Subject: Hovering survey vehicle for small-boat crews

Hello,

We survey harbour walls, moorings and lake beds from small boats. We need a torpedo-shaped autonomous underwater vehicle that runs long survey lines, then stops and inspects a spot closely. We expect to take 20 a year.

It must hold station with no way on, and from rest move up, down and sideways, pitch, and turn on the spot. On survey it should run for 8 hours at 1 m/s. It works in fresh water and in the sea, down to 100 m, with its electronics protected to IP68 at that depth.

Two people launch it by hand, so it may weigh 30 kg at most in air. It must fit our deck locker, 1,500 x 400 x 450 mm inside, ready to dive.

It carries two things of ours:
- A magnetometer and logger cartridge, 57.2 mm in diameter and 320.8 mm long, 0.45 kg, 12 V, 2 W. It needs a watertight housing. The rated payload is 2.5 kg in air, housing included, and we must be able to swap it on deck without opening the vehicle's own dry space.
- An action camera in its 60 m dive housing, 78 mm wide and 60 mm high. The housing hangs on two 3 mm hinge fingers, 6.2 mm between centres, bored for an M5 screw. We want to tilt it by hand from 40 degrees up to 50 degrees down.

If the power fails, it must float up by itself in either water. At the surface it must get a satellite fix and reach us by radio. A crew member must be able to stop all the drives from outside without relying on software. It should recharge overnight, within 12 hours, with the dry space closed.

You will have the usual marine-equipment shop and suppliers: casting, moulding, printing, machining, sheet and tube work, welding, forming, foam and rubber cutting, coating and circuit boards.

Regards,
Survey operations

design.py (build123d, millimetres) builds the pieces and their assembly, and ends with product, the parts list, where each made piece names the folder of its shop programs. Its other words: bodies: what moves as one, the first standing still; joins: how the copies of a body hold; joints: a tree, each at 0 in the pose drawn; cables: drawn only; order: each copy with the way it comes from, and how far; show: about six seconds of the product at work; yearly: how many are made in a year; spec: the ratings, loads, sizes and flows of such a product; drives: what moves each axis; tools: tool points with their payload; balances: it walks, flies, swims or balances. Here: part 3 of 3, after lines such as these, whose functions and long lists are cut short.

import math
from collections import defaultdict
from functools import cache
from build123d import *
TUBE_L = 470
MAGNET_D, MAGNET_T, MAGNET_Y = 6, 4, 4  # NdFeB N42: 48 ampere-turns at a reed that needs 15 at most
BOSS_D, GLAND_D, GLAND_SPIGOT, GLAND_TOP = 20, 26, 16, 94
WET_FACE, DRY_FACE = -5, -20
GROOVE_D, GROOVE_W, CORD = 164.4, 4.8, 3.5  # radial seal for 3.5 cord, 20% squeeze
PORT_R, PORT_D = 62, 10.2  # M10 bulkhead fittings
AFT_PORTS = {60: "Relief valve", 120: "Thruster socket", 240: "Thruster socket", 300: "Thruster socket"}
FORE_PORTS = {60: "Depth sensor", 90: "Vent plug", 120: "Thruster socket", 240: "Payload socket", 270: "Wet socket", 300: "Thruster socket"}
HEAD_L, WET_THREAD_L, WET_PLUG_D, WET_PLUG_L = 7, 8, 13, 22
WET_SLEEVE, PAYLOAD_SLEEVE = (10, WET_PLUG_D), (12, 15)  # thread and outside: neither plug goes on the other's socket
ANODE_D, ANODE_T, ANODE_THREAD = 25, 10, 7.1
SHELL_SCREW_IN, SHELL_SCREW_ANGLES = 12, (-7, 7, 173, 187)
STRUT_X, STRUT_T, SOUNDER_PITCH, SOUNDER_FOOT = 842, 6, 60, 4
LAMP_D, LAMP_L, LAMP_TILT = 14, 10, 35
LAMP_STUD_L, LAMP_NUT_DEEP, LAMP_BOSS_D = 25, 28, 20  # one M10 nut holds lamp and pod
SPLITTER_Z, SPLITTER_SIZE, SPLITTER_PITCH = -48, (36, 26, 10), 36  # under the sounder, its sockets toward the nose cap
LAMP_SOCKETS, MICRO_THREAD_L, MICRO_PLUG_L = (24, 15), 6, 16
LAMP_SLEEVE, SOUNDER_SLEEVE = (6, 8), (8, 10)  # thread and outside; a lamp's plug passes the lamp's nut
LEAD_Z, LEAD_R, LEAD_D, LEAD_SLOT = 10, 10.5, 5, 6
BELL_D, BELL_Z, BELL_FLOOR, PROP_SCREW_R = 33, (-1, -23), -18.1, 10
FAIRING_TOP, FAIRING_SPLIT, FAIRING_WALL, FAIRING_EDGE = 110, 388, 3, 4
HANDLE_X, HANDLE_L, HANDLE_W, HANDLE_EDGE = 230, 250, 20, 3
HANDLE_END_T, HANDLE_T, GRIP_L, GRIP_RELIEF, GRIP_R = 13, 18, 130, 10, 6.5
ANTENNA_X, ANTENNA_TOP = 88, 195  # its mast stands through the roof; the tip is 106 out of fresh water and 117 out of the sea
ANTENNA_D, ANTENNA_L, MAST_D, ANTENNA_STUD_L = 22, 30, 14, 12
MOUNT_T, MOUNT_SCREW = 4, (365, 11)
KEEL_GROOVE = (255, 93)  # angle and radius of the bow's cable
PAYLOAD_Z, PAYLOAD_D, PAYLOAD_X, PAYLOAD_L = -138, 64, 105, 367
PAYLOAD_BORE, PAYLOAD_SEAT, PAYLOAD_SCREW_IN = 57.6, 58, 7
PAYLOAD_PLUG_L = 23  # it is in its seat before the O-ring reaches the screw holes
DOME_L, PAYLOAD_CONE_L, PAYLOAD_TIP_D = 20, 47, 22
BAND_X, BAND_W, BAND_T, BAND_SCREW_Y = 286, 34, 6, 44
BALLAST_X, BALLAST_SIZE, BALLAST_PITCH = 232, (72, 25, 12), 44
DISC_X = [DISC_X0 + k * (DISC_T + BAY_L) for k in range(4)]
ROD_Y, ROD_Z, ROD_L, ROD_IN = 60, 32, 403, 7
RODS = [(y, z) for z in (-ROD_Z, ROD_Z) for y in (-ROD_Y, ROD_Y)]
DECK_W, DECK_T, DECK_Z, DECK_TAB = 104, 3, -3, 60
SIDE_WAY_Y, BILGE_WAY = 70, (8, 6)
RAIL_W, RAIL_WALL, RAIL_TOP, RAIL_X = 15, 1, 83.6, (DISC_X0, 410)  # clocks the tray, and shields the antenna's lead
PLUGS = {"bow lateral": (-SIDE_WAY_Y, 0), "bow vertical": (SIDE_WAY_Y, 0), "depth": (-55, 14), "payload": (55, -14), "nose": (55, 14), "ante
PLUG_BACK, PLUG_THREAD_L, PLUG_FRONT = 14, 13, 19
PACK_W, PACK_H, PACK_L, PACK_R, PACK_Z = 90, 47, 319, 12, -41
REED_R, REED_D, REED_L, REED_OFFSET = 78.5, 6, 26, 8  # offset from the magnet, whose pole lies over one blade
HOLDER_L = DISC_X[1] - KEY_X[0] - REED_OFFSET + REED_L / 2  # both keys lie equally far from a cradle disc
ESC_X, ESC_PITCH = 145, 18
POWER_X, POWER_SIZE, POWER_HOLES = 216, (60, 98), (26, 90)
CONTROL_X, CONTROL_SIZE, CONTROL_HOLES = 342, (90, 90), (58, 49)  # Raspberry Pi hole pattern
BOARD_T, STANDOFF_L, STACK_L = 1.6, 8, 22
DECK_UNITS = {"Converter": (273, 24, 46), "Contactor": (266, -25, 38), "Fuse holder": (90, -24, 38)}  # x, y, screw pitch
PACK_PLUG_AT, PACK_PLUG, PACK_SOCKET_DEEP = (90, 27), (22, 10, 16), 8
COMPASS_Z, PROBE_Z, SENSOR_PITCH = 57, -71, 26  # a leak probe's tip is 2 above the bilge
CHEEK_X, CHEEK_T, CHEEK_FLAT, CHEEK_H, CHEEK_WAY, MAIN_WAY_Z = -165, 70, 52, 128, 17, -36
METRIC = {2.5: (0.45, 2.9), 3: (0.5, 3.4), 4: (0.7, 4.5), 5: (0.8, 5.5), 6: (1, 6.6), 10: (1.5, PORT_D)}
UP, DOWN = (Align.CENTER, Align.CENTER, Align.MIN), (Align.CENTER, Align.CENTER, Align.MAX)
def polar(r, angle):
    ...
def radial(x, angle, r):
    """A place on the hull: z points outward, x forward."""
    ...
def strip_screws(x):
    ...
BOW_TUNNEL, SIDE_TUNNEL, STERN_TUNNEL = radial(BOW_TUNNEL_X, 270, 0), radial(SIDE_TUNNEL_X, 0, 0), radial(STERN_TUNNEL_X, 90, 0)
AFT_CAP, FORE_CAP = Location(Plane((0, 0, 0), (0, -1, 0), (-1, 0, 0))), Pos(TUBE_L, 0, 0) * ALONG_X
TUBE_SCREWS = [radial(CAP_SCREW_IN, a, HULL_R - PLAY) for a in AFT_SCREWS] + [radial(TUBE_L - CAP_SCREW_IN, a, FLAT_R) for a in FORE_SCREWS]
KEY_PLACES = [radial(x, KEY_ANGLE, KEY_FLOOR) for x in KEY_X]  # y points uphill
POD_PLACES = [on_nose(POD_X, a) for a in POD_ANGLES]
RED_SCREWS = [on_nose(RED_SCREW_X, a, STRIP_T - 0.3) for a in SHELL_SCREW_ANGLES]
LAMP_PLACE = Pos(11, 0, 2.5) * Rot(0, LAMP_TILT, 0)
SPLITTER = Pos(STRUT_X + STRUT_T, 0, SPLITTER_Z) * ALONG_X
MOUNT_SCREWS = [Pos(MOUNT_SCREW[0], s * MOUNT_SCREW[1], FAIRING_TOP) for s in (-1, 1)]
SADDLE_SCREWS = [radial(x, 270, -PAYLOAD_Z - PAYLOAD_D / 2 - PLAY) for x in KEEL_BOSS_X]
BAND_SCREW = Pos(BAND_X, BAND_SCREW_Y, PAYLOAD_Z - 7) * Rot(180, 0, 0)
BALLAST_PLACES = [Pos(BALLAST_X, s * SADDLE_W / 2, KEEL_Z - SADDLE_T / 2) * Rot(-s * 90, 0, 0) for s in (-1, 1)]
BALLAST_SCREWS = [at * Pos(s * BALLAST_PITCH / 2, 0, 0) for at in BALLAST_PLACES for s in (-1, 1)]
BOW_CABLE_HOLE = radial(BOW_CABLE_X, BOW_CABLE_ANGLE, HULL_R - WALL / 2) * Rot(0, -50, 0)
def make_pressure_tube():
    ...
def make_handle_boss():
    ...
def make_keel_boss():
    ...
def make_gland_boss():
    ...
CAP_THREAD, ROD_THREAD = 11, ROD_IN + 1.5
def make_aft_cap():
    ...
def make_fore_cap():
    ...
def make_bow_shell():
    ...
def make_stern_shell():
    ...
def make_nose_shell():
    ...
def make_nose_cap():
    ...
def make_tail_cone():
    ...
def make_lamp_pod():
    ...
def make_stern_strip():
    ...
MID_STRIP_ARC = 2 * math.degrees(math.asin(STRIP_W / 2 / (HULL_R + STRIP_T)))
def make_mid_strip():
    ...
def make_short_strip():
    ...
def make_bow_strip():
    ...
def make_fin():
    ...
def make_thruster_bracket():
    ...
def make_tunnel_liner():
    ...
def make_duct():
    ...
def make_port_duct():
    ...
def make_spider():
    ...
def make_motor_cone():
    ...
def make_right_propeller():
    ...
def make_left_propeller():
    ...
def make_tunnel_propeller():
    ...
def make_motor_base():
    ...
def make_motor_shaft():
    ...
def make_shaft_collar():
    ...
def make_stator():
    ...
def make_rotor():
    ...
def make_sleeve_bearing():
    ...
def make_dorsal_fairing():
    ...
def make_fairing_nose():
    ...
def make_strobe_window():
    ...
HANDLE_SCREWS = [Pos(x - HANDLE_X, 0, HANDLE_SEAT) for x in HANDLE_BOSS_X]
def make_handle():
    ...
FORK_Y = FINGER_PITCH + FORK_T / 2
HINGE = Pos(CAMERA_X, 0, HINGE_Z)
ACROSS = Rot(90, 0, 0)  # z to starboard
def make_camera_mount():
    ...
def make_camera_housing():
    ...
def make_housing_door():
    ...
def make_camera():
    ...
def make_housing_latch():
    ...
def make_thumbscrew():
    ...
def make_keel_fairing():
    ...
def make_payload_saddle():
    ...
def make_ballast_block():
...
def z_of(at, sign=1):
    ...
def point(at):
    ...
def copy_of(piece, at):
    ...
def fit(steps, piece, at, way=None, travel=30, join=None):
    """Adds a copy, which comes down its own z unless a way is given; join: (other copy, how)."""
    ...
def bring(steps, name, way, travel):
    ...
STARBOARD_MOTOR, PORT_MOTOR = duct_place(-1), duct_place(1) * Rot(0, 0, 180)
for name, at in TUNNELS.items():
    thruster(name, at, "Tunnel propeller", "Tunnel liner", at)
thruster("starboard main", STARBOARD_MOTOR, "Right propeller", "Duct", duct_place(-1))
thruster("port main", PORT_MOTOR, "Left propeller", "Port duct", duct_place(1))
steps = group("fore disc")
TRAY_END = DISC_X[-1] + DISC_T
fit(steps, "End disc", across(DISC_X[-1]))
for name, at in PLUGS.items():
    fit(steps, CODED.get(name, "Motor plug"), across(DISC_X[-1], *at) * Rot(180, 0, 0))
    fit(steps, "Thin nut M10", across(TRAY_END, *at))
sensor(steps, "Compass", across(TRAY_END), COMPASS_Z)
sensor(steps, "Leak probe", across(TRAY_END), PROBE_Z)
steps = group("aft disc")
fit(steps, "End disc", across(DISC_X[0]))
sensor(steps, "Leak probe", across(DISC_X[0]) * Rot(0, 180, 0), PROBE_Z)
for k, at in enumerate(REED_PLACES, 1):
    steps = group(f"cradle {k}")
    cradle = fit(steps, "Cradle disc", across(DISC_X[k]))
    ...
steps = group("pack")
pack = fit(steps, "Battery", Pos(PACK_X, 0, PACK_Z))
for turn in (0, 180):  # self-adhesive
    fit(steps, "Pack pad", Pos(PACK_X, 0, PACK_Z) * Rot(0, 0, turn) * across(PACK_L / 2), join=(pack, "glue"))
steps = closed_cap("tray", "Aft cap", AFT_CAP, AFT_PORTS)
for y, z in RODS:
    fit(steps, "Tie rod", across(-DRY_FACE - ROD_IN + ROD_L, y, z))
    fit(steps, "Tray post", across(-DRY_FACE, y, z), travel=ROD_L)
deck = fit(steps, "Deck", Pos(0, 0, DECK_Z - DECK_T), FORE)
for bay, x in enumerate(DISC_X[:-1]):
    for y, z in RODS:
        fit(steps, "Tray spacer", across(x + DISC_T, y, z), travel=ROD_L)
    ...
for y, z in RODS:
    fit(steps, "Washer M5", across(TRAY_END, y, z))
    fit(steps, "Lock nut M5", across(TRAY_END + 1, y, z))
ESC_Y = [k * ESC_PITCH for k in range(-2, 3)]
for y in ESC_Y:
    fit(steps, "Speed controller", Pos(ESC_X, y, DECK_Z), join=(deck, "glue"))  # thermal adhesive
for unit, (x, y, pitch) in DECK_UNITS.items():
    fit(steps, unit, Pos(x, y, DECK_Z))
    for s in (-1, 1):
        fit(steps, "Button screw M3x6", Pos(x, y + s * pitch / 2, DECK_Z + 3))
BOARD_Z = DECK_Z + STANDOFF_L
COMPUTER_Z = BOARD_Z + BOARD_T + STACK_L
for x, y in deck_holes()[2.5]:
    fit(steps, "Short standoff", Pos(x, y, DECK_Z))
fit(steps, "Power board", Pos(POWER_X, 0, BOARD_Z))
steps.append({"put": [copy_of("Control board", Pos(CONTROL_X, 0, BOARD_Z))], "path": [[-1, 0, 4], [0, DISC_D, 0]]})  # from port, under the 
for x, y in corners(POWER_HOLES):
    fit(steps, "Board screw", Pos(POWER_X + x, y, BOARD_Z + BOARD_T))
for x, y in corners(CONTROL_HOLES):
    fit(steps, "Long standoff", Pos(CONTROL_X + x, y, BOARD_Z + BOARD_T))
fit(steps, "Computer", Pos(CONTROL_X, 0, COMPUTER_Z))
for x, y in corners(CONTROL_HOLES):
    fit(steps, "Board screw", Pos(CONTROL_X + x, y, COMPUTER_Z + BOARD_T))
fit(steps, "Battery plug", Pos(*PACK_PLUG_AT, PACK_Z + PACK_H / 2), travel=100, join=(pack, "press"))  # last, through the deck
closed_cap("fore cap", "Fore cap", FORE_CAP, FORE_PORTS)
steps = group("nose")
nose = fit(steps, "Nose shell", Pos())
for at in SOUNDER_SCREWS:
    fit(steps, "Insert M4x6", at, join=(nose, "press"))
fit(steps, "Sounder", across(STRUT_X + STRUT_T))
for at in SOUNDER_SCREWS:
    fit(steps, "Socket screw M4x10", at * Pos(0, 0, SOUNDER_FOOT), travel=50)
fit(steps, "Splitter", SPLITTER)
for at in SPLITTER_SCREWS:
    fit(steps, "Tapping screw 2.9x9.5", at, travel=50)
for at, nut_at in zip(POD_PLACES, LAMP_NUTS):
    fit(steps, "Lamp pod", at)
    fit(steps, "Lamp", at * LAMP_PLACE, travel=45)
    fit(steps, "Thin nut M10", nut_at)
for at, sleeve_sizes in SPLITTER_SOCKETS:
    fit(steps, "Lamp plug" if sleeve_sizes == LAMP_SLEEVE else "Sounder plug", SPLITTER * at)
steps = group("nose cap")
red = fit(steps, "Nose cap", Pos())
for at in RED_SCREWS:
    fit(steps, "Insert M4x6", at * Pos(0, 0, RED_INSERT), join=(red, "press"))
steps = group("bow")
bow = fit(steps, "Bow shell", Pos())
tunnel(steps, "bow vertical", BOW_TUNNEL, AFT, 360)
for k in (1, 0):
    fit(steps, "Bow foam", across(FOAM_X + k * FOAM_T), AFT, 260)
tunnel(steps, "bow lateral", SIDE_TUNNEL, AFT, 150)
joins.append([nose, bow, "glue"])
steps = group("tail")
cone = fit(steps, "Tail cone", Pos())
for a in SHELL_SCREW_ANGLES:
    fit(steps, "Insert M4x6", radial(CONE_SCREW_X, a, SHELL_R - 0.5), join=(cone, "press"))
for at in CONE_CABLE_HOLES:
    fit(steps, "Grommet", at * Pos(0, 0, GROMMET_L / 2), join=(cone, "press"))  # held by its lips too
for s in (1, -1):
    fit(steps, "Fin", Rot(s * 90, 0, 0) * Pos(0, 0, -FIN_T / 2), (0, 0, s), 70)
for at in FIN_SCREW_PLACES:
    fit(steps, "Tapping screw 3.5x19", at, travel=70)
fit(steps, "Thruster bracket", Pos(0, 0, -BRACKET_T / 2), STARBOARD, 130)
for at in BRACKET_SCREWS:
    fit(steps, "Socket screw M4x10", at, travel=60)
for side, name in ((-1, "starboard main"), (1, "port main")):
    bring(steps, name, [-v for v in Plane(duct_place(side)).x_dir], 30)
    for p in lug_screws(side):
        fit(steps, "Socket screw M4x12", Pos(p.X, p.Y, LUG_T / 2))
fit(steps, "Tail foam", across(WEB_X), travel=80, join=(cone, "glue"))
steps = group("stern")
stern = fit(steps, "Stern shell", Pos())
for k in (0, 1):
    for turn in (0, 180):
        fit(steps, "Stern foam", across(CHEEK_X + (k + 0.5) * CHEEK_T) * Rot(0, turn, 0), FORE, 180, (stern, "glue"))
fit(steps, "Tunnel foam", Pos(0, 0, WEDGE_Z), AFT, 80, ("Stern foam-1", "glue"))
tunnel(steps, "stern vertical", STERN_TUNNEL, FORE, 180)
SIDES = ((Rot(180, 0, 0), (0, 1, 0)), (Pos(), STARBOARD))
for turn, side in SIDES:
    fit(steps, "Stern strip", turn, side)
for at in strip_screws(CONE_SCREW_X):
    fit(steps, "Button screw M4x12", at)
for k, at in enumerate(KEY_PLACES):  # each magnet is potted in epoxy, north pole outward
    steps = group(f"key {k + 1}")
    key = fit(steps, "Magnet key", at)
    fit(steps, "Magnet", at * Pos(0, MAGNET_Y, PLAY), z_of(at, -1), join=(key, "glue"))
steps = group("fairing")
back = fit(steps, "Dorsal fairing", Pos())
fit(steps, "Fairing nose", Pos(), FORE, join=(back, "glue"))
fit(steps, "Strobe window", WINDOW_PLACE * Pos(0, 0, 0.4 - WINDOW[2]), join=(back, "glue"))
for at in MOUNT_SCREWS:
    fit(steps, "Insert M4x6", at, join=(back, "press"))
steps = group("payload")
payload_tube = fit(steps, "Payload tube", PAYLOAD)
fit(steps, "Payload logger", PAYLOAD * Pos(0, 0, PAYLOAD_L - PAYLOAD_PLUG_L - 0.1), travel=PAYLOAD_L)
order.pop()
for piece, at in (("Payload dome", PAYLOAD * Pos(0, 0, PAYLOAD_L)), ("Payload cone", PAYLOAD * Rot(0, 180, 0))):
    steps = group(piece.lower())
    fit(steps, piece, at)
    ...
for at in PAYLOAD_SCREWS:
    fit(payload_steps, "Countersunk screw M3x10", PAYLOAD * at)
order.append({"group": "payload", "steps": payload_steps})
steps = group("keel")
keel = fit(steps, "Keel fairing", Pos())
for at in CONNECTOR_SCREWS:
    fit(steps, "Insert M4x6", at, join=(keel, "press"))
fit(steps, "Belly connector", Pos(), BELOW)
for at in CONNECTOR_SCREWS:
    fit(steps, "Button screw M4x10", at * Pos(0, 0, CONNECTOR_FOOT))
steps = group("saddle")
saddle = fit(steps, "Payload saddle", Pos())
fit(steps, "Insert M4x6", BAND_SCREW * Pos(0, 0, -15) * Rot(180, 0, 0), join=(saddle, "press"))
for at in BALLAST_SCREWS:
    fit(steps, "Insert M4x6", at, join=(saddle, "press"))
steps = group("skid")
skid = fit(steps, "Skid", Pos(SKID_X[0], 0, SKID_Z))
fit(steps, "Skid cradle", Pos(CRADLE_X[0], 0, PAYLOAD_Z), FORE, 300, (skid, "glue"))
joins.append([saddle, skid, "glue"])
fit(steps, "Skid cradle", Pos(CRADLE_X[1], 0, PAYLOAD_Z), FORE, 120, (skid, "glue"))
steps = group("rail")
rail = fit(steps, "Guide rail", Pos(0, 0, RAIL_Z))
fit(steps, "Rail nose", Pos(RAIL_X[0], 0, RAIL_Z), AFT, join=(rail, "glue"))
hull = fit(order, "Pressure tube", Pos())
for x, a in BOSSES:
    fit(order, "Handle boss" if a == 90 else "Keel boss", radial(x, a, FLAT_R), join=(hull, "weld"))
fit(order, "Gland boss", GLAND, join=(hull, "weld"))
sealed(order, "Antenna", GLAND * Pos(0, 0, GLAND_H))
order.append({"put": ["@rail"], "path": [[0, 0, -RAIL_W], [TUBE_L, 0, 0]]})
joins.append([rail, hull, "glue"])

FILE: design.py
for at in TUBE_SCREWS:
    fit(order, "Countersunk screw M4x12", at)
bring(order, "keel", BELOW, 60)
bring(order, "skid", BELOW, 30)
for at in SADDLE_SCREWS:
    fit(order, "Countersunk screw M5x12", at)
# The hull is vacuum tested; then each wet lead is plugged to its cap, and the shells slide home over the loops.
for cap, ports in ((AFT_CAP, AFT_PORTS), (FORE_CAP, FORE_PORTS)):
    for angle, unit in ports.items():
        if "socket" in unit:
            fit(order, unit.replace("socket", "plug"), cap * Pos(*polar(PORT_R, angle), WET_FACE + HEAD_L))
bring(order, "bow", FORE, 40)
bring(order, "stern", AFT, 40)
for turn, side in SIDES:
    fit(order, "Mid strip", turn * Rot(180 - MID_STRIP_ARC / 2, 0, 0), side, join=(hull, "glue"))
    fit(order, "Short strip", turn, side)
    fit(order, "Bow strip", turn, side, join=(bow, "glue"))
for x in (-SHELL_SCREW_IN, TUBE_L + SHELL_SCREW_IN):
    for at in strip_screws(x):
        fit(order, "Button screw M4x12", at)
for at in RED_SCREWS:
    fit(order, "Button screw M4x20", at)
for k, at in enumerate(KEY_PLACES):
    bring(order, f"key {k + 1}", [round(-v, 6) for v in Plane(at).y_dir], 40)
    joins.append([f"Magnet key-{k + 1}", hull, "snap"])
bring(order, "fairing", ABOVE, 100)  # over the antenna's mast
HANDLE = Pos(HANDLE_X, 0, FAIRING_TOP)
fit(order, "Handle", HANDLE)
for at in HANDLE_SCREWS:
    fit(order, "Socket screw M6x20", HANDLE * at)
mount = fit(order, "Camera mount", HINGE)
for at in MOUNT_SCREWS:
    fit(order, "Countersunk screw M4x12", at * Pos(0, 0, MOUNT_T))
fit(order, "Nut M5", HINGE * Rot(-90, 0, 0) * Pos(0, 0, FORK_Y + 0.5), join=(mount, "glue"))
bodies["camera"] = [copy_of(piece, HINGE) for piece in ("Camera housing", "Housing door", "Camera", "Housing latch")]
order.append({"put": bodies["camera"], "from": list(ABOVE), "travel": 30})
fit(order, "Thumbscrew", HINGE * ACROSS * Pos(0, 0, FORK_Y))
CAMERA_TILT = (-45, 60)
joints.append({"name": "camera tilt", "type": "hinge", "on": "hull", "moves": "camera", "at": point(HINGE), "axis": [0, 1, 0],
               "range": list(CAMERA_TILT), "holds_by": [mount, "Camera housing-1"]})
bring(order, "payload", FORE, 480)
fit(order, "Socket screw M4x16", BAND_SCREW)
joins.append([saddle, payload_tube, "clamp"])
# The blocks come off for a heavier payload; more stack on longer screws for a lighter one, or for the sea.
for at in BALLAST_PLACES:
    fit(order, "Ballast block", at)
for at in BALLAST_SCREWS:
    fit(order, "Button screw M4x30", at * Pos(0, 0, BALLAST_SIZE[1]), travel=40)


# ---------------------------------------------------------------- wiring

def run(d, *way, finish="black rubber"):
    """A cable along a line of corners, each rounded to 3.3 diameters where there is room."""
    way = [p.position if isinstance(p, Location) else Vector(p) for p in way]
    legs = [b - a for a, b in zip(way, way[1:])]
    cuts = [0, *[3.3 * d * math.tan(math.radians(a.get_angle(b)) / 2) for a, b in zip(legs, legs[1:])], 0]
    room = [min(1, leg.length / (a + b + 1e-6)) for leg, a, b in zip(legs, cuts, cuts[1:])]
    cuts = [cut * min(room[max(k - 1, 0):k + 1]) for k, cut in enumerate(cuts)]
    through = []
    for start, leg, a, b in zip(way, legs, cuts, cuts[1:]):
        ends = [a, leg.length - b] if leg.length - a - b > 2 else [a if b else leg.length]
        through += [["hull", point(Pos(start + leg.normalized() * s)), [round(v, 4) for v in leg.normalized()]] for s in ends]
    return {"d": d, "finish": finish, "through": through}


def lead(motor, r):
    """A thruster's lead, from the stator's lead-out to radius r."""
    return [motor * Pos(0, -LEAD_R - 2.1, LEAD_Z), motor * Pos(0, -r, LEAD_Z)]


def wet(cap, angle, length):
    """Comes straight into the plug on that port."""
    return [cap * Pos(*polar(PORT_R, angle), WET_FACE + HEAD_L + WET_PLUG_L + out) for out in (length, 0)]


def dry(cap, angle, length):
    """Leaves the inner end of that port."""
    return [cap * Pos(*polar(PORT_R, angle), WET_FACE - PENETRATOR_L - out) for out in (0, length)]


ESC_BACK, ESC_FRONT, ESC_Z = ESC_X - 17, ESC_X + 17, DECK_Z + 4
SOCKET_Z, POWER_OUT_X, POWER_IN_X, PULSE_X = BOARD_Z + BOARD_T + 7, POWER_X - 23, POWER_X + 22, CONTROL_X - 40
# Keyed sockets round the rim of the control board, from its middle.
SOCKET_Y = 39
SOCKETS = {**{name: (x, SOCKET_Y) for name, x in {"supply": -28, "payload": -10, "12 V": 12, "nose": 30}.items()},
           **{name: (x, -SOCKET_Y) for name, x in {"arm key": -28, "aft leak": -17, "power key": -6, "computer": 7, "fore leak": 21, "depth": 35}.items()},
           **{name: (PULSE_X - CONTROL_X, y) for name, y in {"coil": -27, "bus": -9}.items()}}
BUS_SOCKET = (POWER_IN_X, -37)
PAYLOAD_PLUG_X = PAYLOAD_X - PAYLOAD_CONE_L - 18
BEHIND_STRUT, BEFORE_PLUGS = STRUT_X - 12, STRUT_X + STRUT_T + SPLITTER_SIZE[2] + MICRO_PLUG_L + 9
RAIL_LEAD_Z = RAIL_TOP - RAIL_W + RAIL_WALL + 2
PACK_PLUG_TOP = PACK_Z + PACK_H / 2 + PACK_PLUG[2]
PROBE_TOP = PROBE_Z + 11


def socket(name, z, pin=0):
    """Comes down from height z into that socket."""
    x, y = SOCKETS[name]
    return [(CONTROL_X + x + 2 * pin, y, height) for height in (z, SOCKET_Z)]


def from_pack(pin, z):
    """Rises from the battery's plug to height z."""
    return [(PACK_PLUG_AT[0] - 6 * pin, PACK_PLUG_AT[1], height) for height in (PACK_PLUG_TOP, z)]


def main_lead(side, motor, angle):
    return run(LEAD_D, *lead(motor, 78), radial(-256, 270 + side * 45, 104), radial(-256, 270 + side * 45, 35), (-222, side * 30, -30), (-165, side * 47.5, MAIN_WAY_Z),
               (-80, side * 47.5, MAIN_WAY_Z), (-52, side * 45, MAIN_WAY_Z), (-52, side * 45, 18), (-44, side * 8, 18), (-42, side * 8, -28), *wet(AFT_CAP, angle, 18))


def main_tail(side, angle):
    y = side * ESC_PITCH
    return run(LEAD_D, *dry(AFT_CAP, angle, 17), (45, y, 20), (98, y, 20), (118, y, ESC_Z), (ESC_BACK, y, ESC_Z))


def bow_coil(side):
    """A turn of slack under the bow's foam."""
    return [(730, side * 52, -53), (612, side * 48, -52), (612, side * 10, -52), (690, side * 10, -57), (690, side * 46, -60), (590, side * 42, -60)]


def into_plug(name, length):
    """Comes aft into that plug of the fore disc."""
    return [(DISC_X[-1] + PLUG_FRONT + out, *PLUGS[name]) for out in (length, 0)]


def cap_loop(d, angle, name, *bends):
    return run(d, *dry(FORE_CAP, angle, 3.3 * d), *bends, *into_plug(name, 3.3 * d))


def from_plug(name, *lengths):
    return [(DISC_X[-1] - PLUG_BACK - length, *PLUGS[name]) for length in (0, *lengths)]


def along_tray(name, side):
    """From the fore disc, along the side of the tray, to an outer speed controller."""
    y = side * 2 * ESC_PITCH
    return [*from_plug(name), (108, side * SIDE_WAY_Y, 0), (108, y, ESC_Z), (ESC_BACK, y, ESC_Z)]


def into_splitter(x, y, z):
    """Turns at x, and comes aft into that plug of the splitter."""
    return [(x, y, SPLITTER_Z + z), SPLITTER * Pos(y, z, SPLITTER_SIZE[2] + MICRO_PLUG_L)]


def lamp_lead(at):
    """From a lamp's stud, round the strut and forward past the sounder."""
    stud, back = (at * LAMP_PLACE * Pos(0, 0, -LAMP_L - LAMP_STUD_L - out) for out in (0, 12))
    side, up = (math.copysign(1, v) for v in (back.position.Y, back.position.Z))
    x, y, z = (BEFORE_PLUGS, side * 44, -22) if up > 0 else (BEFORE_PLUGS + 4, side * 19, -27)
    return run(2.5, stud, back, (BEHIND_STRUT, y, z), (x, y, z), *into_splitter(x, side * LAMP_SOCKETS[0] / 2, up * LAMP_SOCKETS[1] / 2))


def from_reed(k):
    return [REED_PLACES[k] * Pos(0, 0, HOLDER_L + out) for out in (0, 8)]


# Rails
#   14.4 V battery, 80 A: from its plug through the 60 A main fuse to the contactor; a 7.5 A tap and a return of its own feed the control board.
#   14.4 V thruster bus: contactor to the power board, which fuses each 30 A speed controller at 20 A; 14 A a motor, their sum held to 50 A.
#     The control board charges the bus through 6.8 ohms before it closes the contactor, and reads it back to find a welded contact.
#   5 V, 2 A, from the control board's regulator: microcontroller, computer, compass, antenna, depth sensor, both leak probes.
#   12 V, 2.5 A, from the converter, fused at 2 A: payload and sounder, and through a transistor on the control board the lamps, 0.33 A.
#   Charge, 4 A: from the payload's plug through a 6 A fuse and an ideal diode, so that its pin is dead without a charger.
# Each motor has a three-core lead and a wet plug to its speed controller, and each controller a pulse lead from the control board.
# The sounder and each lamp have a wet plug on the splitter. Sounder and payload share a CAN bus, which a crystal times.
# There are no brakes or encoders. The arm key's reed switch lies in series with the contactor's coil: pulling it stops all drives.
# The power key starts the controller, which then holds its own supply until it has shut down at the surface.
cables = [
    # wet leads: their loops let bow and stern slide 120 clear, to reach the plugs and the vent
    main_lead(-1, STARBOARD_MOTOR, 300),
    main_lead(1, PORT_MOTOR, 240),
    run(LEAD_D, *lead(STERN_TUNNEL, 64), (-84, -61, 10), (-37, 26, 42), (-38, 58, 12), (-63, -13, 8), *wet(AFT_CAP, 120, 18)),
    run(LEAD_D, *lead(SIDE_TUNNEL, 66), (598, 10, 64), (598, -31, 56), *wet(FORE_CAP, 120, 30)),
    run(LEAD_D, *lead(BOW_TUNNEL, 66), *bow_coil(1), *wet(FORE_CAP, 300, 30)),
    run(LEAD_D, SPLITTER, (824, 0, SPLITTER_Z), (818, -40, -52), (790, -58, -44), (750, -58, -48), *bow_coil(-1), *wet(FORE_CAP, 270, 45)),
    run(2.5, (STRUT_X + STRUT_T, 0, 0), (BEHIND_STRUT, 0, 0), (BEHIND_STRUT, 26, -18), (BEFORE_PLUGS + 9, 26, -18), *into_splitter(BEFORE_PLUGS + 9, 0, 0)),
    *[lamp_lead(at) for at in POD_PLACES],
    # the payload's harness: from the fore cap along the keel to the belly connector, and on in two leads
    run(LEAD_D, (19, -14, -101), radial(52, *KEEL_GROOVE), radial(425, *KEEL_GROOVE), radial(452, 244, 95), radial(474, 229, 98), BOW_CABLE_HOLE * Pos(0, 0, 16),
        BOW_CABLE_HOLE * Pos(0, 0, -16), (534, -44, -54), *wet(FORE_CAP, 240, 22)),
    run(LEAD_D, (-5, 3, -113), (-22, 3, -117), (-94, 26, -146), (-97, -22, -163), (-15, -3, -146), (20, -2.6, PAYLOAD_Z), (PAYLOAD_PLUG_X, -2.6, PAYLOAD_Z)),
    run(LEAD_D, (-5, -3, -113), (-22, -3, -116), (-70, 12, -130), (-62, -28, -149), (-8, 2.6, PAYLOAD_Z), (PAYLOAD_PLUG_X, 2.6, PAYLOAD_Z)),
    run(4, (PAYLOAD_X - PAYLOAD_CONE_L + PENETRATOR_L, 0, PAYLOAD_Z), (PAYLOAD_X + PAYLOAD_PLUG_L + 0.1, 0, PAYLOAD_Z), finish="grey plastic"),
    # the aft sockets stay wired to the tray
    main_tail(-1, 300),
    main_tail(1, 240),
    run(LEAD_D, *dry(AFT_CAP, 120, 12), (66, 10, 32), (96, 0, 24), (118, 0, ESC_Z), (ESC_BACK, 0, ESC_Z)),
    # the fore cap's leads are 240 long: it stands 160 off the tube while they are plugged in
    cap_loop(LEAD_D, 120, "bow lateral", (432, -65, -63), (446, 45, 27)),
    cap_loop(LEAD_D, 300, "bow vertical", (432, 46, 68), (438, -30, -15)),
    cap_loop(4, 240, "payload", (436, -26, 67), (447, 58, -2)),
    cap_loop(3, 270, "nose", (419, -35, 54), (440, 47, 45)),
    cap_loop(2, 60, "depth", (422, 36, 69), (421, -38, -75)),

    run(LEAD_D, *along_tray("bow lateral", -1)),
    run(LEAD_D, *along_tray("bow vertical", 1)),
    run(2, *from_plug("depth", 7), (379, -50, 30), *socket("depth", 30)),
    run(3, *from_plug("nose", 32), (355, 53, 38), *socket("nose", 38), finish="grey plastic"),
    run(4, *from_plug("payload", 25), (308, 58, -12), (308, 50, 42), *socket("payload", 42), finish="grey plastic"),
    # thruster bus
    run(5, *from_pack(1, 37), (84, -26, 37), (84, -26, 13), finish="red silicone"),
    run(5, (96, -25, 13), (96, -25, 38), (135, -9, 47), (240, -9, 47), (268, -15, 43), (268, -15, 23), finish="red silicone"),
    run(5, (258, -33, 23), (258, -33, 42), (POWER_IN_X, -3.6, 42), (POWER_IN_X, -3.6, SOCKET_Z), finish="red silicone"),
    run(5, *from_pack(-1, 38), (135, 8, 47), (POWER_IN_X, 3.6, 47), (POWER_IN_X, 3.6, SOCKET_Z), finish="black silicone"),
    *[run(3, (ESC_FRONT, y + 2 * s, ESC_Z), (171, y + 2 * s, ESC_Z), (171, y + 2 * s, 36 + 2 * s), (POWER_OUT_X + 2.5 * s, y, 36 + 2 * s), (POWER_OUT_X + 2.5 * s, y, SOCKET_Z),
          finish=colour + " silicone") for y in ESC_Y for s, colour in ((1, "red"), (-1, "black"))],
    # control
    *[run(2, (ESC_FRONT - 4, y, DECK_Z + 8), (ESC_FRONT - 4, y, 58), (PULSE_X, y, 58), (PULSE_X, y, SOCKET_Z), finish="white plastic") for y in ESC_Y],
    run(3, (90, -35, 13), (90, -35, 53), (125, 25, 53), (306, 25, 48), *socket("supply", 34, -1), finish="red silicone"),
    run(3, *from_pack(0, 50), (130, 30, 50), (308, 30.5, 53), *socket("supply", 40, 1), finish="black silicone"),
    run(2, (275, -27, 23), (275, -27, 33), *socket("coil", 33)),
    run(2, (*BUS_SOCKET, SOCKET_Z), (*BUS_SOCKET, 50), (280, -9, 50), *socket("bus", 50), finish="red silicone"),
    run(2, *from_reed(0), (124, -42, 44), (300, -42, 44), *socket("arm key", 44)),
    run(2, *from_reed(1), (345, -44, 42), *socket("power key", 30)),
    run(2, (DISC_X[0] - 2, 0, PROBE_TOP), (DISC_X[0] - 4, 0, -30), (DISC_X[0] - 4, -40, 10), (DISC_X[0] - 6, -28, 44), (110, -30, 44), (296, -33, 55), *socket("aft leak", 54)),
    run(2, (TRAY_END + 2, 0, PROBE_TOP), (TRAY_END + 2, -34, 20), (TRAY_END + 2, -38, 38), (390, -39, 38), *socket("fore leak", 38)),
    run(3, (272, 40, 7), (272, 42, 52), *socket("12 V", 52), finish="red silicone"),
    # the antenna's lead runs inside the guide rail, out of the tray's way
    run(3, (ANTENNA_X, 0, GLAND_TOP - ANTENNA_STUD_L), (ANTENNA_X, 0, RAIL_LEAD_Z), (431, 0, RAIL_LEAD_Z), *into_plug("antenna", 11)),
    run(3, *from_plug("antenna", 12), (382, -1, 62), (382, -1, COMPUTER_Z + 16)),
    run(2, (TRAY_END + 6, 0, COMPASS_Z), (420, 0, COMPASS_Z), (420, 9, 44), (400, 8, 47.5), (386, 12, 52), (360, 24, 52), (360, 24, COMPUTER_Z + 10)),
    run(2.5, (350, 24, COMPUTER_Z + 10), (350, 24, 50), *socket("computer", 50)),
]


def copies(piece, shape):
    return [at * shape for at in places[piece]]


if __name__ == "__main__":
    assembly = Compound(children=[
        *copies("Pressure tube", make_pressure_tube()),  # Pressure tube
        *copies("Handle boss", make_handle_boss()),  # Handle boss
        *copies("Keel boss", make_keel_boss()),  # Keel boss
        *copies("Gland boss", make_gland_boss()),  # Gland boss
        *copies("Aft cap", make_aft_cap()),  # Aft cap
        *copies("Fore cap", make_fore_cap()),  # Fore cap
        *copies("Bow shell", make_bow_shell()),  # Bow shell
        *copies("Stern shell", make_stern_shell()),  # Stern shell
        *copies("Nose shell", make_nose_shell()),  # Nose shell
        *copies("Nose cap", make_nose_cap()),  # Nose cap
        *copies("Tail cone", make_tail_cone()),  # Tail cone
        *copies("Lamp pod", make_lamp_pod()),  # Lamp pod
        *copies("Stern strip", make_stern_strip()),  # Stern strip
        *copies("Mid strip", make_mid_strip()),  # Mid strip
        *copies("Short strip", make_short_strip()),  # Short strip
        *copies("Bow strip", make_bow_strip()),  # Bow strip
        *copies("Fin", make_fin()),  # Fin
        *copies("Thruster bracket", make_thruster_bracket()),  # Thruster bracket
        *copies("Tunnel liner", make_tunnel_liner()),  # Tunnel liner
        *copies("Duct", make_duct()),  # Duct
        *copies("Port duct", make_port_duct()),  # Port duct
        *copies("Spider", make_spider()),  # Spider
        *copies("Motor cone", make_motor_cone()),  # Motor cone
        *copies("Right propeller", make_right_propeller()),  # Right propeller
        *copies("Left propeller", make_left_propeller()),  # Left propeller
        *copies("Tunnel propeller", make_tunnel_propeller()),  # Tunnel propeller
        *copies("Motor base", make_motor_base()),  # Motor base
        *copies("Motor shaft", make_motor_shaft()),  # Motor shaft
        *copies("Shaft collar", make_shaft_collar()),  # Shaft collar
        *copies("Dorsal fairing", make_dorsal_fairing()),  # Dorsal fairing
        *copies("Fairing nose", make_fairing_nose()),  # Fairing nose
        *copies("Strobe window", make_strobe_window()),  # Strobe window
        *copies("Handle", make_handle()),  # Handle
        *copies("Camera mount", make_camera_mount()),  # Camera mount
        *copies("Keel fairing", make_keel_fairing()),  # Keel fairing
        *copies("Payload saddle", make_payload_saddle()),  # Payload saddle
        *copies("Payload tube", make_payload_tube()),  # Payload tube
        *copies("Payload dome", make_payload_dome()),  # Payload dome
        *copies("Payload cone", make_payload_cone()),  # Payload cone
        *copies("Skid", make_skid()),  # Skid
        *copies("Skid cradle", make_skid_cradle()),  # Skid cradle
        *copies("End disc", make_end_disc()),  # End disc
        *copies("Cradle disc", make_cradle_disc()),  # Cradle disc
        *copies("Deck", make_deck()),  # Deck
        *copies("Pack pad", make_pack_pad()),  # Pack pad
        *copies("Guide rail", make_guide_rail()),  # Guide rail
        *copies("Rail nose", make_rail_nose()),  # Rail nose
        *copies("Tray post", make_tray_post()),  # Tray post
        *copies("Tray spacer", make_tray_spacer()),  # Tray spacer
        *copies("Trim weight", make_trim_weight()),  # Trim weight
        *copies("Reed holder", make_reed_holder()),  # Reed holder
        *copies("Magnet key", make_magnet_key()),  # Magnet key
        *copies("Ballast block", make_ballast_block()),  # Ballast block
        *copies("Power board", make_power_board()),  # Power board
        *copies("Control board", make_control_board()),  # Control board
        *copies("Bow foam", make_bow_foam()),  # Bow foam
        *copies("Stern foam", make_stern_foam()),  # Stern foam
        *copies("Tunnel foam", make_tunnel_foam()),  # Tunnel foam
        *copies("Tail foam", make_tail_foam()),  # Tail foam
        *copies("Stator", make_stator()),  # Stator
        *copies("Rotor", make_rotor()),  # Rotor
        *copies("Sleeve bearing", make_sleeve_bearing()),  # Sleeve bearing
        *copies("Battery", make_battery()),  # Battery
        *copies("Battery plug", make_battery_plug()),  # Battery plug
        *copies("Edge trim", make_edge_trim()),  # Edge trim
        *copies("Speed controller", brick(34, 16, 8)),  # Speed controller
        *copies("Converter", brick(24, 36, 10, DECK_UNITS["Converter"][2])),  # Converter
        *copies("Contactor", brick(28, 28, 26, DECK_UNITS["Contactor"][2])),  # Contactor
        *copies("Fuse holder", brick(20, 28, 16, DECK_UNITS["Fuse holder"][2])),  # Fuse holder
        *copies("Computer", make_computer()),  # Computer
        *copies("Compass", brick(18, 18, 6, SENSOR_PITCH)),  # Compass
        *copies("Leak probe", brick(22, 14, 4, SENSOR_PITCH)),  # Leak probe
        *copies("Reed switch", rod(REED_D, REED_L)),  # Reed switch
        *copies("Magnet", ring(MAGNET_D, 0, MAGNET_T, UP)),  # Magnet
        *copies("Anode", ring(ANODE_D, 4.5, ANODE_T, UP)),  # Anode
        *copies("Thruster socket", fitting(17, (10, WET_THREAD_L))),  # Thruster socket
        *copies("Thruster plug", wet_plug(WET_SLEEVE)),  # Thruster plug
        *copies("Wet socket", fitting(17, (10, WET_THREAD_L))),  # Wet socket
        *copies("Wet plug", wet_plug(WET_SLEEVE)),  # Wet plug
        *copies("Payload socket", fitting(17, (PAYLOAD_SLEEVE[0], WET_THREAD_L))),  # Payload socket
        *copies("Payload plug", wet_plug(PAYLOAD_SLEEVE)),  # Payload plug
        *copies("Lamp plug", wet_plug(LAMP_SLEEVE, MICRO_PLUG_L, MICRO_THREAD_L)),  # Lamp plug
        *copies("Sounder plug", wet_plug(SOUNDER_SLEEVE, MICRO_PLUG_L, MICRO_THREAD_L)),  # Sounder plug
        *copies("Grommet", make_grommet()),  # Grommet
        *copies("Payload connector", fitting(17, (15, 11))),  # Payload connector
        *copies("Motor plug", make_panel_plug()),  # Motor plug
        *copies("Depth plug", make_panel_plug()),  # Depth plug
        *copies("Nose plug", make_panel_plug()),  # Nose plug
        *copies("Harness plug", make_panel_plug()),  # Harness plug
        *copies("Signal plug", make_panel_plug()),  # Signal plug
        *copies("Vent plug", fitting(17, (15, 9))),  # Vent plug
        *copies("Relief valve", fitting(17, (16, 12))),  # Relief valve
        *copies("Depth sensor", fitting(17, (12, 4))),  # Depth sensor
        *copies("Antenna", make_antenna()),  # Antenna
        *copies("Belly connector", make_belly_connector()),  # Belly connector
        *copies("Sounder", make_sounder()),  # Sounder
        *copies("Splitter", make_splitter()),  # Splitter
        *copies("Lamp", make_lamp()),  # Lamp
        *copies("Payload logger", rod(PAYLOAD_BORE - 0.4, PAYLOAD_L - 2 * PAYLOAD_PLUG_L - 0.2)),  # Payload logger
        *copies("Camera housing", make_camera_housing()),  # Camera housing
        *copies("Housing door", make_housing_door()),  # Housing door
        *copies("Camera", make_camera()),  # Camera
        *copies("Housing latch", make_housing_latch()),  # Housing latch
        *copies("Thumbscrew", make_thumbscrew()),  # Thumbscrew
        *copies("Short standoff", standoff(STANDOFF_L)),  # Short standoff
        *copies("Long standoff", standoff(STACK_L)),  # Long standoff
        *copies("Forming screw 3x12", screw("forming", 3, 12)),  # Forming screw 3x12
        *copies("Cap O ring", o_ring(164, CORD)),  # Cap O ring
        *copies("Payload O ring", o_ring(53.5, 2.5)),  # Payload O ring
        *copies("Face O ring", o_ring(12, 1.5)),  # Face O ring
        *copies("Tie rod", rod(5, ROD_L)),  # Tie rod
        *copies("Washer M5", ring(10, 5.3, 1, UP)),  # Washer M5
        *copies("Nut M5", nut(5, 8, 4.7)),  # Nut M5
        *copies("Lock nut M5", make_lock_nut()),  # Lock nut M5
        *copies("Thin nut M10", nut(10, 16, 5)),  # Thin nut M10
        *copies("Insert M4x6", ring(5, 4, 6, DOWN)),  # Insert M4x6
        *copies("Board screw", screw("pan", 2.5, 6)),  # Board screw
        *copies("Tapping screw 2.9x9.5", screw("pan", 2.9, 9.5)),  # Tapping screw 2.9x9.5
        *copies("Tapping screw 3.5x19", screw("pan", 3.5, 19)),  # Tapping screw 3.5x19
        *copies("Set screw M3x4", screw("set", 3, 4)),  # Set screw M3x4
        *copies("Set screw M4x6", screw("set", 4, 6)),  # Set screw M4x6
        *copies("Button screw M3x6", screw("button", 3, 6)),  # Button screw M3x6
        *copies("Button screw M3x8", screw("button", 3, 8)),  # Button screw M3x8
        *copies("Button screw M4x10", screw("button", 4, 10)),  # Button screw M4x10
        *copies("Button screw M4x12", screw("button", 4, 12)),  # Button screw M4x12
        *copies("Button screw M4x20", screw("button", 4, 20)),  # Button screw M4x20
        *copies("Button screw M4x30", screw("button", 4, 30)),  # Button screw M4x30
        *copies("Socket screw M3x20", screw("socket", 3, 20)),  # Socket screw M3x20
        *copies("Socket screw M4x10", screw("socket", 4, 10)),  # Socket screw M4x10
        *copies("Socket screw M4x12", screw("socket", 4, 12)),  # Socket screw M4x12
        *copies("Socket screw M4x16", screw("socket", 4, 16)),  # Socket screw M4x16
        *copies("Socket screw M6x20", screw("socket", 6, 20)),  # Socket screw M6x20
        *copies("Countersunk screw M3x10", screw("sunk", 3, 10)),  # Countersunk screw M3x10
        *copies("Countersunk screw M4x12", screw("sunk", 4, 12)),  # Countersunk screw M4x12
        *copies("Countersunk screw M5x12", screw("sunk", 5, 12)),  # Countersunk screw M5x12
    ])

AL, SS, PA, POM = "aluminium 6061-T6", "stainless steel 316", "PA12", "acetal (POM)"
WHITE, RED, ORANGE, BLACK, ANODISED = "white paint", "#d0281e paint", "#f0561a paint", "black plastic", "black anodised"
FOAM_SEAL = "#e3c85a paint"
CAMERA = "action camera in a 60 m dive housing"


def made(name, material, finish, **more):
    return name, {"folder": name.lower().replace(" ", "_"), "material": material, "finish": finish, **more}


def unit(name, bought, finish, material, grams, threads=None):
    return name, {"bought": bought, "finish": finish, "material": material, "grams": grams, **({"threads": threads} if threads else {})}


def standard(name, bought):
    if bought.startswith("ORING"):
        return name, {"bought": bought, "material": "rubber NBR"}
    return name, {"bought": bought} if bought.startswith(("INSERT", "MAGNET")) else {"bought": bought, "material": SS, "finish": SS}


def thread(male, d, start, end, pitch=None):
    return {"male": male, "d": d, "pitch": pitch or METRIC[d][0], "from": list(start), "to": list(end)}


def micro_thread(male, d, at=Pos()):
    return thread(male, d, at.position, (at * Pos(0, 0, MICRO_THREAD_L + (not male))).position, 0.75)


def standoff_threads(length):
    return [thread(True, 2.5, (0, 0, 0), (0, 0, -6)), thread(False, 2.5, (0, 0, length), (0, 0, length - 6))]


M10 = [thread(True, 10, (0, 0, 0), (0, 0, -PENETRATOR_L))]
SOCKET_M10 = [*M10, thread(True, 10, (0, 0, HEAD_L), (0, 0, HEAD_L + WET_THREAD_L), 1)]
SLEEVE_M10 = [thread(False, 10, (0, 0, 0), (0, 0, WET_THREAD_L + 1), 1)]
GLAND_M10 = [thread(True, 10, (0, 0, 0), (0, 0, -ANTENNA_STUD_L))]
PLUG_M10 = [thread(True, 10, (0, 0, 0), (0, 0, -PLUG_THREAD_L))]
TURN = 1080

product = {
    "name": "Hovering torpedo-shaped AUV",
    "yearly": 20,
    "pieces": dict([
        made("Pressure tube", AL, WHITE),
        made("Handle boss", AL, WHITE),
        made("Keel boss", AL, WHITE),
        made("Gland boss", AL, WHITE),
        made("Aft cap", AL, ANODISED, threads=[thread(False, 5, (y, z, DRY_FACE), (y, z, DRY_FACE + ROD_THREAD)) for y, z in RODS]),
        made("Fore cap", AL, ANODISED),
        made("Bow shell", PA, WHITE),
        made("Stern shell", PA, WHITE),
        made("Nose shell", PA, WHITE),
        made("Nose cap", PA, RED),
        made("Tail cone", PA, WHITE),
        made("Lamp pod", PA, BLACK),
        made("Stern strip", PA, BLACK),
        made("Mid strip", "ABS", BLACK),
        made("Short strip", PA, BLACK),
        made("Bow strip", PA, BLACK),
        made("Fin", POM, "#c4c9cc plastic"),
        made("Thruster bracket", AL, ANODISED),
        made("Tunnel liner", PA, BLACK),
        made("Duct", PA, ORANGE, inside=BLACK),
        made("Port duct", PA, ORANGE, inside=BLACK),
        made("Spider", PA, BLACK),
        made("Motor cone", PA, ORANGE),
        made("Right propeller", PA, BLACK),
        made("Left propeller", PA, BLACK),
        made("Tunnel propeller", PA, BLACK),
        made("Motor base", AL, ANODISED),
        made("Motor shaft", SS, SS),
        made("Shaft collar", SS, SS),
        made("Dorsal fairing", PA, WHITE),
        made("Fairing nose", PA, WHITE),
        made("Strobe window", "acrylic", "#23282e plastic"),
        made("Handle", AL, ANODISED),
        made("Camera mount", PA, BLACK),
        made("Keel fairing", PA, WHITE),
        made("Payload saddle", PA, BLACK),
        made("Payload tube", SS, SS),
        made("Payload dome", POM, BLACK),
        made("Payload cone", POM, BLACK),
        made("Skid", SS, SS),
        made("Skid cradle", PA, BLACK),
        made("End disc", POM, "white plastic"),
        made("Cradle disc", POM, "white plastic"),
        made("Deck", AL, AL),
        made("Pack pad", "foam", "black rubber"),  # closed-cell EPDM sponge
        made("Guide rail", AL, AL),
        made("Rail nose", PA, BLACK),
        made("Tray post", AL, AL),
        made("Tray spacer", AL, AL),
        made("Trim weight", SS, SS),
        made("Reed holder", PA, BLACK),
        made("Magnet key", PA, BLACK),
        made("Ballast block", SS, "black paint"),
        made("Power board", "FR4", "green plastic"),
        made("Control board", "FR4", "green plastic"),
        made("Bow foam", "foam", FOAM_SEAL),  # subsea PVC foam, 200 kg/m3, crush pressure 30 bar
        made("Stern foam", "foam", FOAM_SEAL),  # subsea PVC foam, 200 kg/m3, crush pressure 30 bar
        made("Tunnel foam", "foam", FOAM_SEAL),  # subsea PVC foam, 200 kg/m3, crush pressure 30 bar
        made("Tail foam", "foam", FOAM_SEAL),  # subsea PVC foam, 200 kg/m3, crush pressure 30 bar
        unit("Stator", "encapsulated outrunner stator 26 x 14, 9 teeth, 14.4 V 15 A 300 rpm/V", "copper", "copper", 45),
        unit("Rotor", "outrunner magnet bell 33 x 22, 12 poles, coated, with four flush holes", SS, SS, 52,
             [thread(False, 3, (s * PROP_SCREW_R, 0, BELL_Z[1]), (s * PROP_SCREW_R, 0, BELL_FLOOR)) for s in (-1, 1)]),
        unit("Sleeve bearing", "flanged polymer plain bearing 5 x 7 x 5, water-lubricated", "#d8d2b4 plastic", POM, 0.3),
        unit("Battery", "lithium-ion battery pack 4S8P 21700, 14.4 V 576 Wh 80 A, with protection board, thermistor and flush XT90 socket", "#2a5fb4 plastic", "PVC",
             2550),  # 32 cells of 5 Ah and 70 g, with holders, board and wrap
        unit("Battery plug", "XT90 plug, 2 pins 90 A", "yellow plastic", "PA6", 8),
        unit("Edge trim", "rubber U edge trim for a 6 mm panel, cut to length", "black rubber", "rubber EPDM", 5),
        unit("Speed controller", "reversible sensorless speed controller 7-26 V 30 A", "#2a5fb4 plastic", "PVC", 17),
        unit("Converter", "DC-DC converter 9-18 V to 12 V 30 W", AL, AL, 35),
        unit("Contactor", "power relay 12 V coil, 70 A contact", BLACK, "PA6", 45),
        unit("Fuse holder", "fuse holder with 60 A 32 V main fuse and 7.5 A tap", BLACK, "PA6", 30),
        unit("Computer", "single-board computer 85 x 56, 5 V 6 W", "green plastic", "FR4", 48),
        unit("Compass", "inertial unit with compass, 5 V 0.3 W", "red plastic", "ABS", 9),
        unit("Leak probe", "leak probe 5 V, open collector", "#2a5fb4 plastic", "ABS", 3),
        unit("Reed switch", "reed switch 6 x 26, pull-in 10 to 15 AT, 100 V 0.5 A", BLACK, "ABS", 2),
        unit("Anode", "zinc disc anode 25 x 10", "zinc", "zinc", 34),
        unit("Thruster socket", "M10 bulkhead socket with tails, 3 pins 20 A, 60 bar", ANODISED, AL, 12, SOCKET_M10),
        unit("Thruster plug", "keyed underwater cable plug with screw sleeve, 3 pins 20 A, 60 bar", BLACK, POM, 6, SLEEVE_M10),
        unit("Wet socket", "M10 bulkhead socket with tails, 5 pins 5 A, 60 bar", ANODISED, AL, 12, SOCKET_M10),
        unit("Wet plug", "keyed underwater cable plug with M10 screw sleeve, 5 pins 5 A, 60 bar", BLACK, POM, 6, SLEEVE_M10),
        unit("Payload socket", "M10 bulkhead socket for an M12 sleeve, with tails, 6 pins 6 A, 60 bar", ANODISED, AL, 13,
             [*M10, thread(True, PAYLOAD_SLEEVE[0], (0, 0, HEAD_L), (0, 0, HEAD_L + WET_THREAD_L), 1)]),
        unit("Payload plug", "keyed underwater cable plug with M12 screw sleeve, 6 pins 6 A, 60 bar", BLACK, POM, 8,
             [thread(False, PAYLOAD_SLEEVE[0], (0, 0, 0), (0, 0, WET_THREAD_L + 1), 1)]),
        unit("Lamp plug", "keyed micro underwater cable plug with M6 screw sleeve, 2 pins 2 A, 30 bar", BLACK, POM, 2, [micro_thread(False, LAMP_SLEEVE[0])]),
        unit("Sounder plug", "keyed micro underwater cable plug with M8 screw sleeve, 4 pins 2 A, 30 bar", BLACK, POM, 3, [micro_thread(False, SOUNDER_SLEEVE[0])]),
        unit("Grommet", "split rubber grommet for 5 mm cable in a 14 mm hole", "black rubber", "rubber CR", 2),
        unit("Payload connector", "M10 wet-mate connector, 6 pins 6 A, its plug moulded to two leads", "black rubber", "rubber CR", 22, M10),
        unit("Motor plug", "M10 keyed panel connector, 3 pins 16 A", BLACK, "PA6", 8, PLUG_M10),
        unit("Depth plug", "M10 panel connector, key A, 4 pins 2 A", "#2a5fb4 plastic", "PA6", 6, PLUG_M10),
        unit("Nose plug", "M10 panel connector, key B, 5 pins 5 A", "red plastic", "PA6", 6, PLUG_M10),
        unit("Harness plug", "M10 panel connector, key C, 6 pins 6 A", "yellow plastic", "PA6", 6, PLUG_M10),
        unit("Signal plug", "M10 panel connector, key D, 8 pins 2 A", "grey plastic", "PA6", 6, PLUG_M10),
        unit("Vent plug", "M10 vacuum port with sealing plug", "red paint", AL, 13, M10),
        unit("Relief valve", "M10 pressure relief valve 0.7 bar", ANODISED, AL, 16, M10),
        unit("Depth sensor", "M10 depth sensor 0-30 bar, I2C, 5 V", "red paint", AL, 14, M10),
        unit("Antenna", "potted through-hull GNSS and Wi-Fi antenna on a 64 mm mast, with strobe, M10, 5 V 1 W", "grey plastic", "PC", 50, GLAND_M10),
        unit("Belly connector", "moulded cable breakout with screw foot, one lead to two, 6 cores 6 A", "black rubber", "rubber CR", 45),
        unit("Sounder", "forward echo sounder 115 kHz, 12 V 1 W", BLACK, POM, 130),
        unit("Splitter", "potted underwater splitter, one lead to five keyed sockets, 30 bar", BLACK, POM, 18,
             [micro_thread(True, d, at) for at, (d, _) in SPLITTER_SOCKETS]),
        unit("Lamp", "potted LED lamp 12 V 1 W with M10 stud", "clear", "PC", 6, [thread(True, 10, (0, 0, -LAMP_L), (0, 0, -LAMP_L - LAMP_STUD_L))]),
        unit("Payload logger", "magnetometer and data logger cartridge, 12 V 2 W", "grey plastic", "PVC", 450),
        unit("Camera housing", CAMERA, "clear", "PC", 70),
        unit("Housing door", CAMERA, "clear", "PC", 25),
        unit("Camera", CAMERA, "grey plastic", "PC", 120),
        unit("Housing latch", CAMERA, BLACK, "PC", 6),
        unit("Thumbscrew", "action camera thumbscrew M5", BLACK, SS, 9, [thread(True, 5, (0, 0, 0), (0, 0, -21))]),
        unit("Short standoff", "hex standoff M2.5 x 8, male-female", "brass", "brass C360", 1.2, standoff_threads(STANDOFF_L)),
        unit("Long standoff", "hex standoff M2.5 x 22, male-female", "brass", "brass C360", 3.5, standoff_threads(STACK_L)),
        unit("Forming screw 3x12", "countersunk thread-forming screw for plastics 3 x 12, A4", SS, SS, 0.6, [thread(True, 3, (0, 0, -1.5), (0, 0, -12), -1.3)]),
        standard("Cap O ring", "ORING 164x3.5"),
        standard("Payload O ring", "ORING 53.5x2.5"),
        standard("Face O ring", "ORING 12x1.5"),
        standard("Magnet", f"MAGNET {MAGNET_D}x{MAGNET_T}"),
        standard("Tie rod", f"ROD M5x{ROD_L}"),
        standard("Washer M5", "ISO7089 M5"),
        standard("Nut M5", "ISO4032 M5"),
        standard("Lock nut M5", "ISO7040 M5"),
        standard("Thin nut M10", "ISO4035 M10"),
        standard("Insert M4x6", "INSERT M4x6"),
        standard("Board screw", "ISO7045 M2.5x6"),
        standard("Tapping screw 2.9x9.5", "TAPPING 2.9x9.5"),
        standard("Tapping screw 3.5x19", "TAPPING 3.5x19"),
        standard("Set screw M3x4", "ISO4026 M3x4"),
        standard("Set screw M4x6", "ISO4026 M4x6"),
        standard("Button screw M3x6", "ISO7380 M3x6"),
        standard("Button screw M3x8", "ISO7380 M3x8"),
        standard("Button screw M4x10", "ISO7380 M4x10"),
        standard("Button screw M4x12", "ISO7380 M4x12"),
        standard("Button screw M4x20", "ISO7380 M4x20"),
        standard("Button screw M4x30", "ISO7380 M4x30"),
        standard("Socket screw M3x20", "ISO4762 M3x20"),
        standard("Socket screw M4x10", "ISO4762 M4x10"),
        standard("Socket screw M4x12", "ISO4762 M4x12"),
        standard("Socket screw M4x16", "ISO4762 M4x16"),
        standard("Socket screw M6x20", "ISO4762 M6x20"),
        standard("Countersunk screw M3x10", "ISO10642 M3x10"),
        standard("Countersunk screw M4x12", "ISO10642 M4x12"),
        standard("Countersunk screw M5x12", "ISO10642 M5x12"),
    ]),
    "bodies": bodies,
    "joins": joins,
    "joints": joints,
    "drives": drives,
    "cables": cables,
    "order": order,
    "balances": True,
    "tools": [{"on": "Payload saddle-1", "at": point(Pos(BAND_X, 0, PAYLOAD_Z)), "payload_kg": 2.5}],
    "show": [
        {"move": {"bow vertical": TURN, "stern vertical": -TURN}, "seconds": 1.2, "steady": True},
        {"light": True, "seconds": 0.3},
        {"move": {"starboard main": 2 * TURN, "port main": -2 * TURN, "camera tilt": 25}, "seconds": 1.8, "steady": True},
        {"move": {"bow lateral": TURN, "starboard main": 3 * TURN, "port main": -TURN}, "seconds": 1.2, "steady": True},
        {"move": {"bow vertical": 0, "stern vertical": 0, "bow lateral": 0, "starboard main": 4 * TURN, "port main": -2 * TURN, "camera tilt": 0}, "seconds": 1.5, "steady": True},
    ],
    "spec": {"grams": 24000, "volts": 14.4, "watts": 67, "run_hours": 8, "ip": 68,
             "loads": [{"on": "Handle-1", "newtons": 240, "way": [0, 0, 1], "at": point(Pos(HANDLE_X, 0, FAIRING_TOP + HANDLE_T))},
                       {"on": "Duct-1", "newtons": 50, "way": z_of(STARBOARD_MOTOR), "at": point(STARBOARD_MOTOR)}]},
}
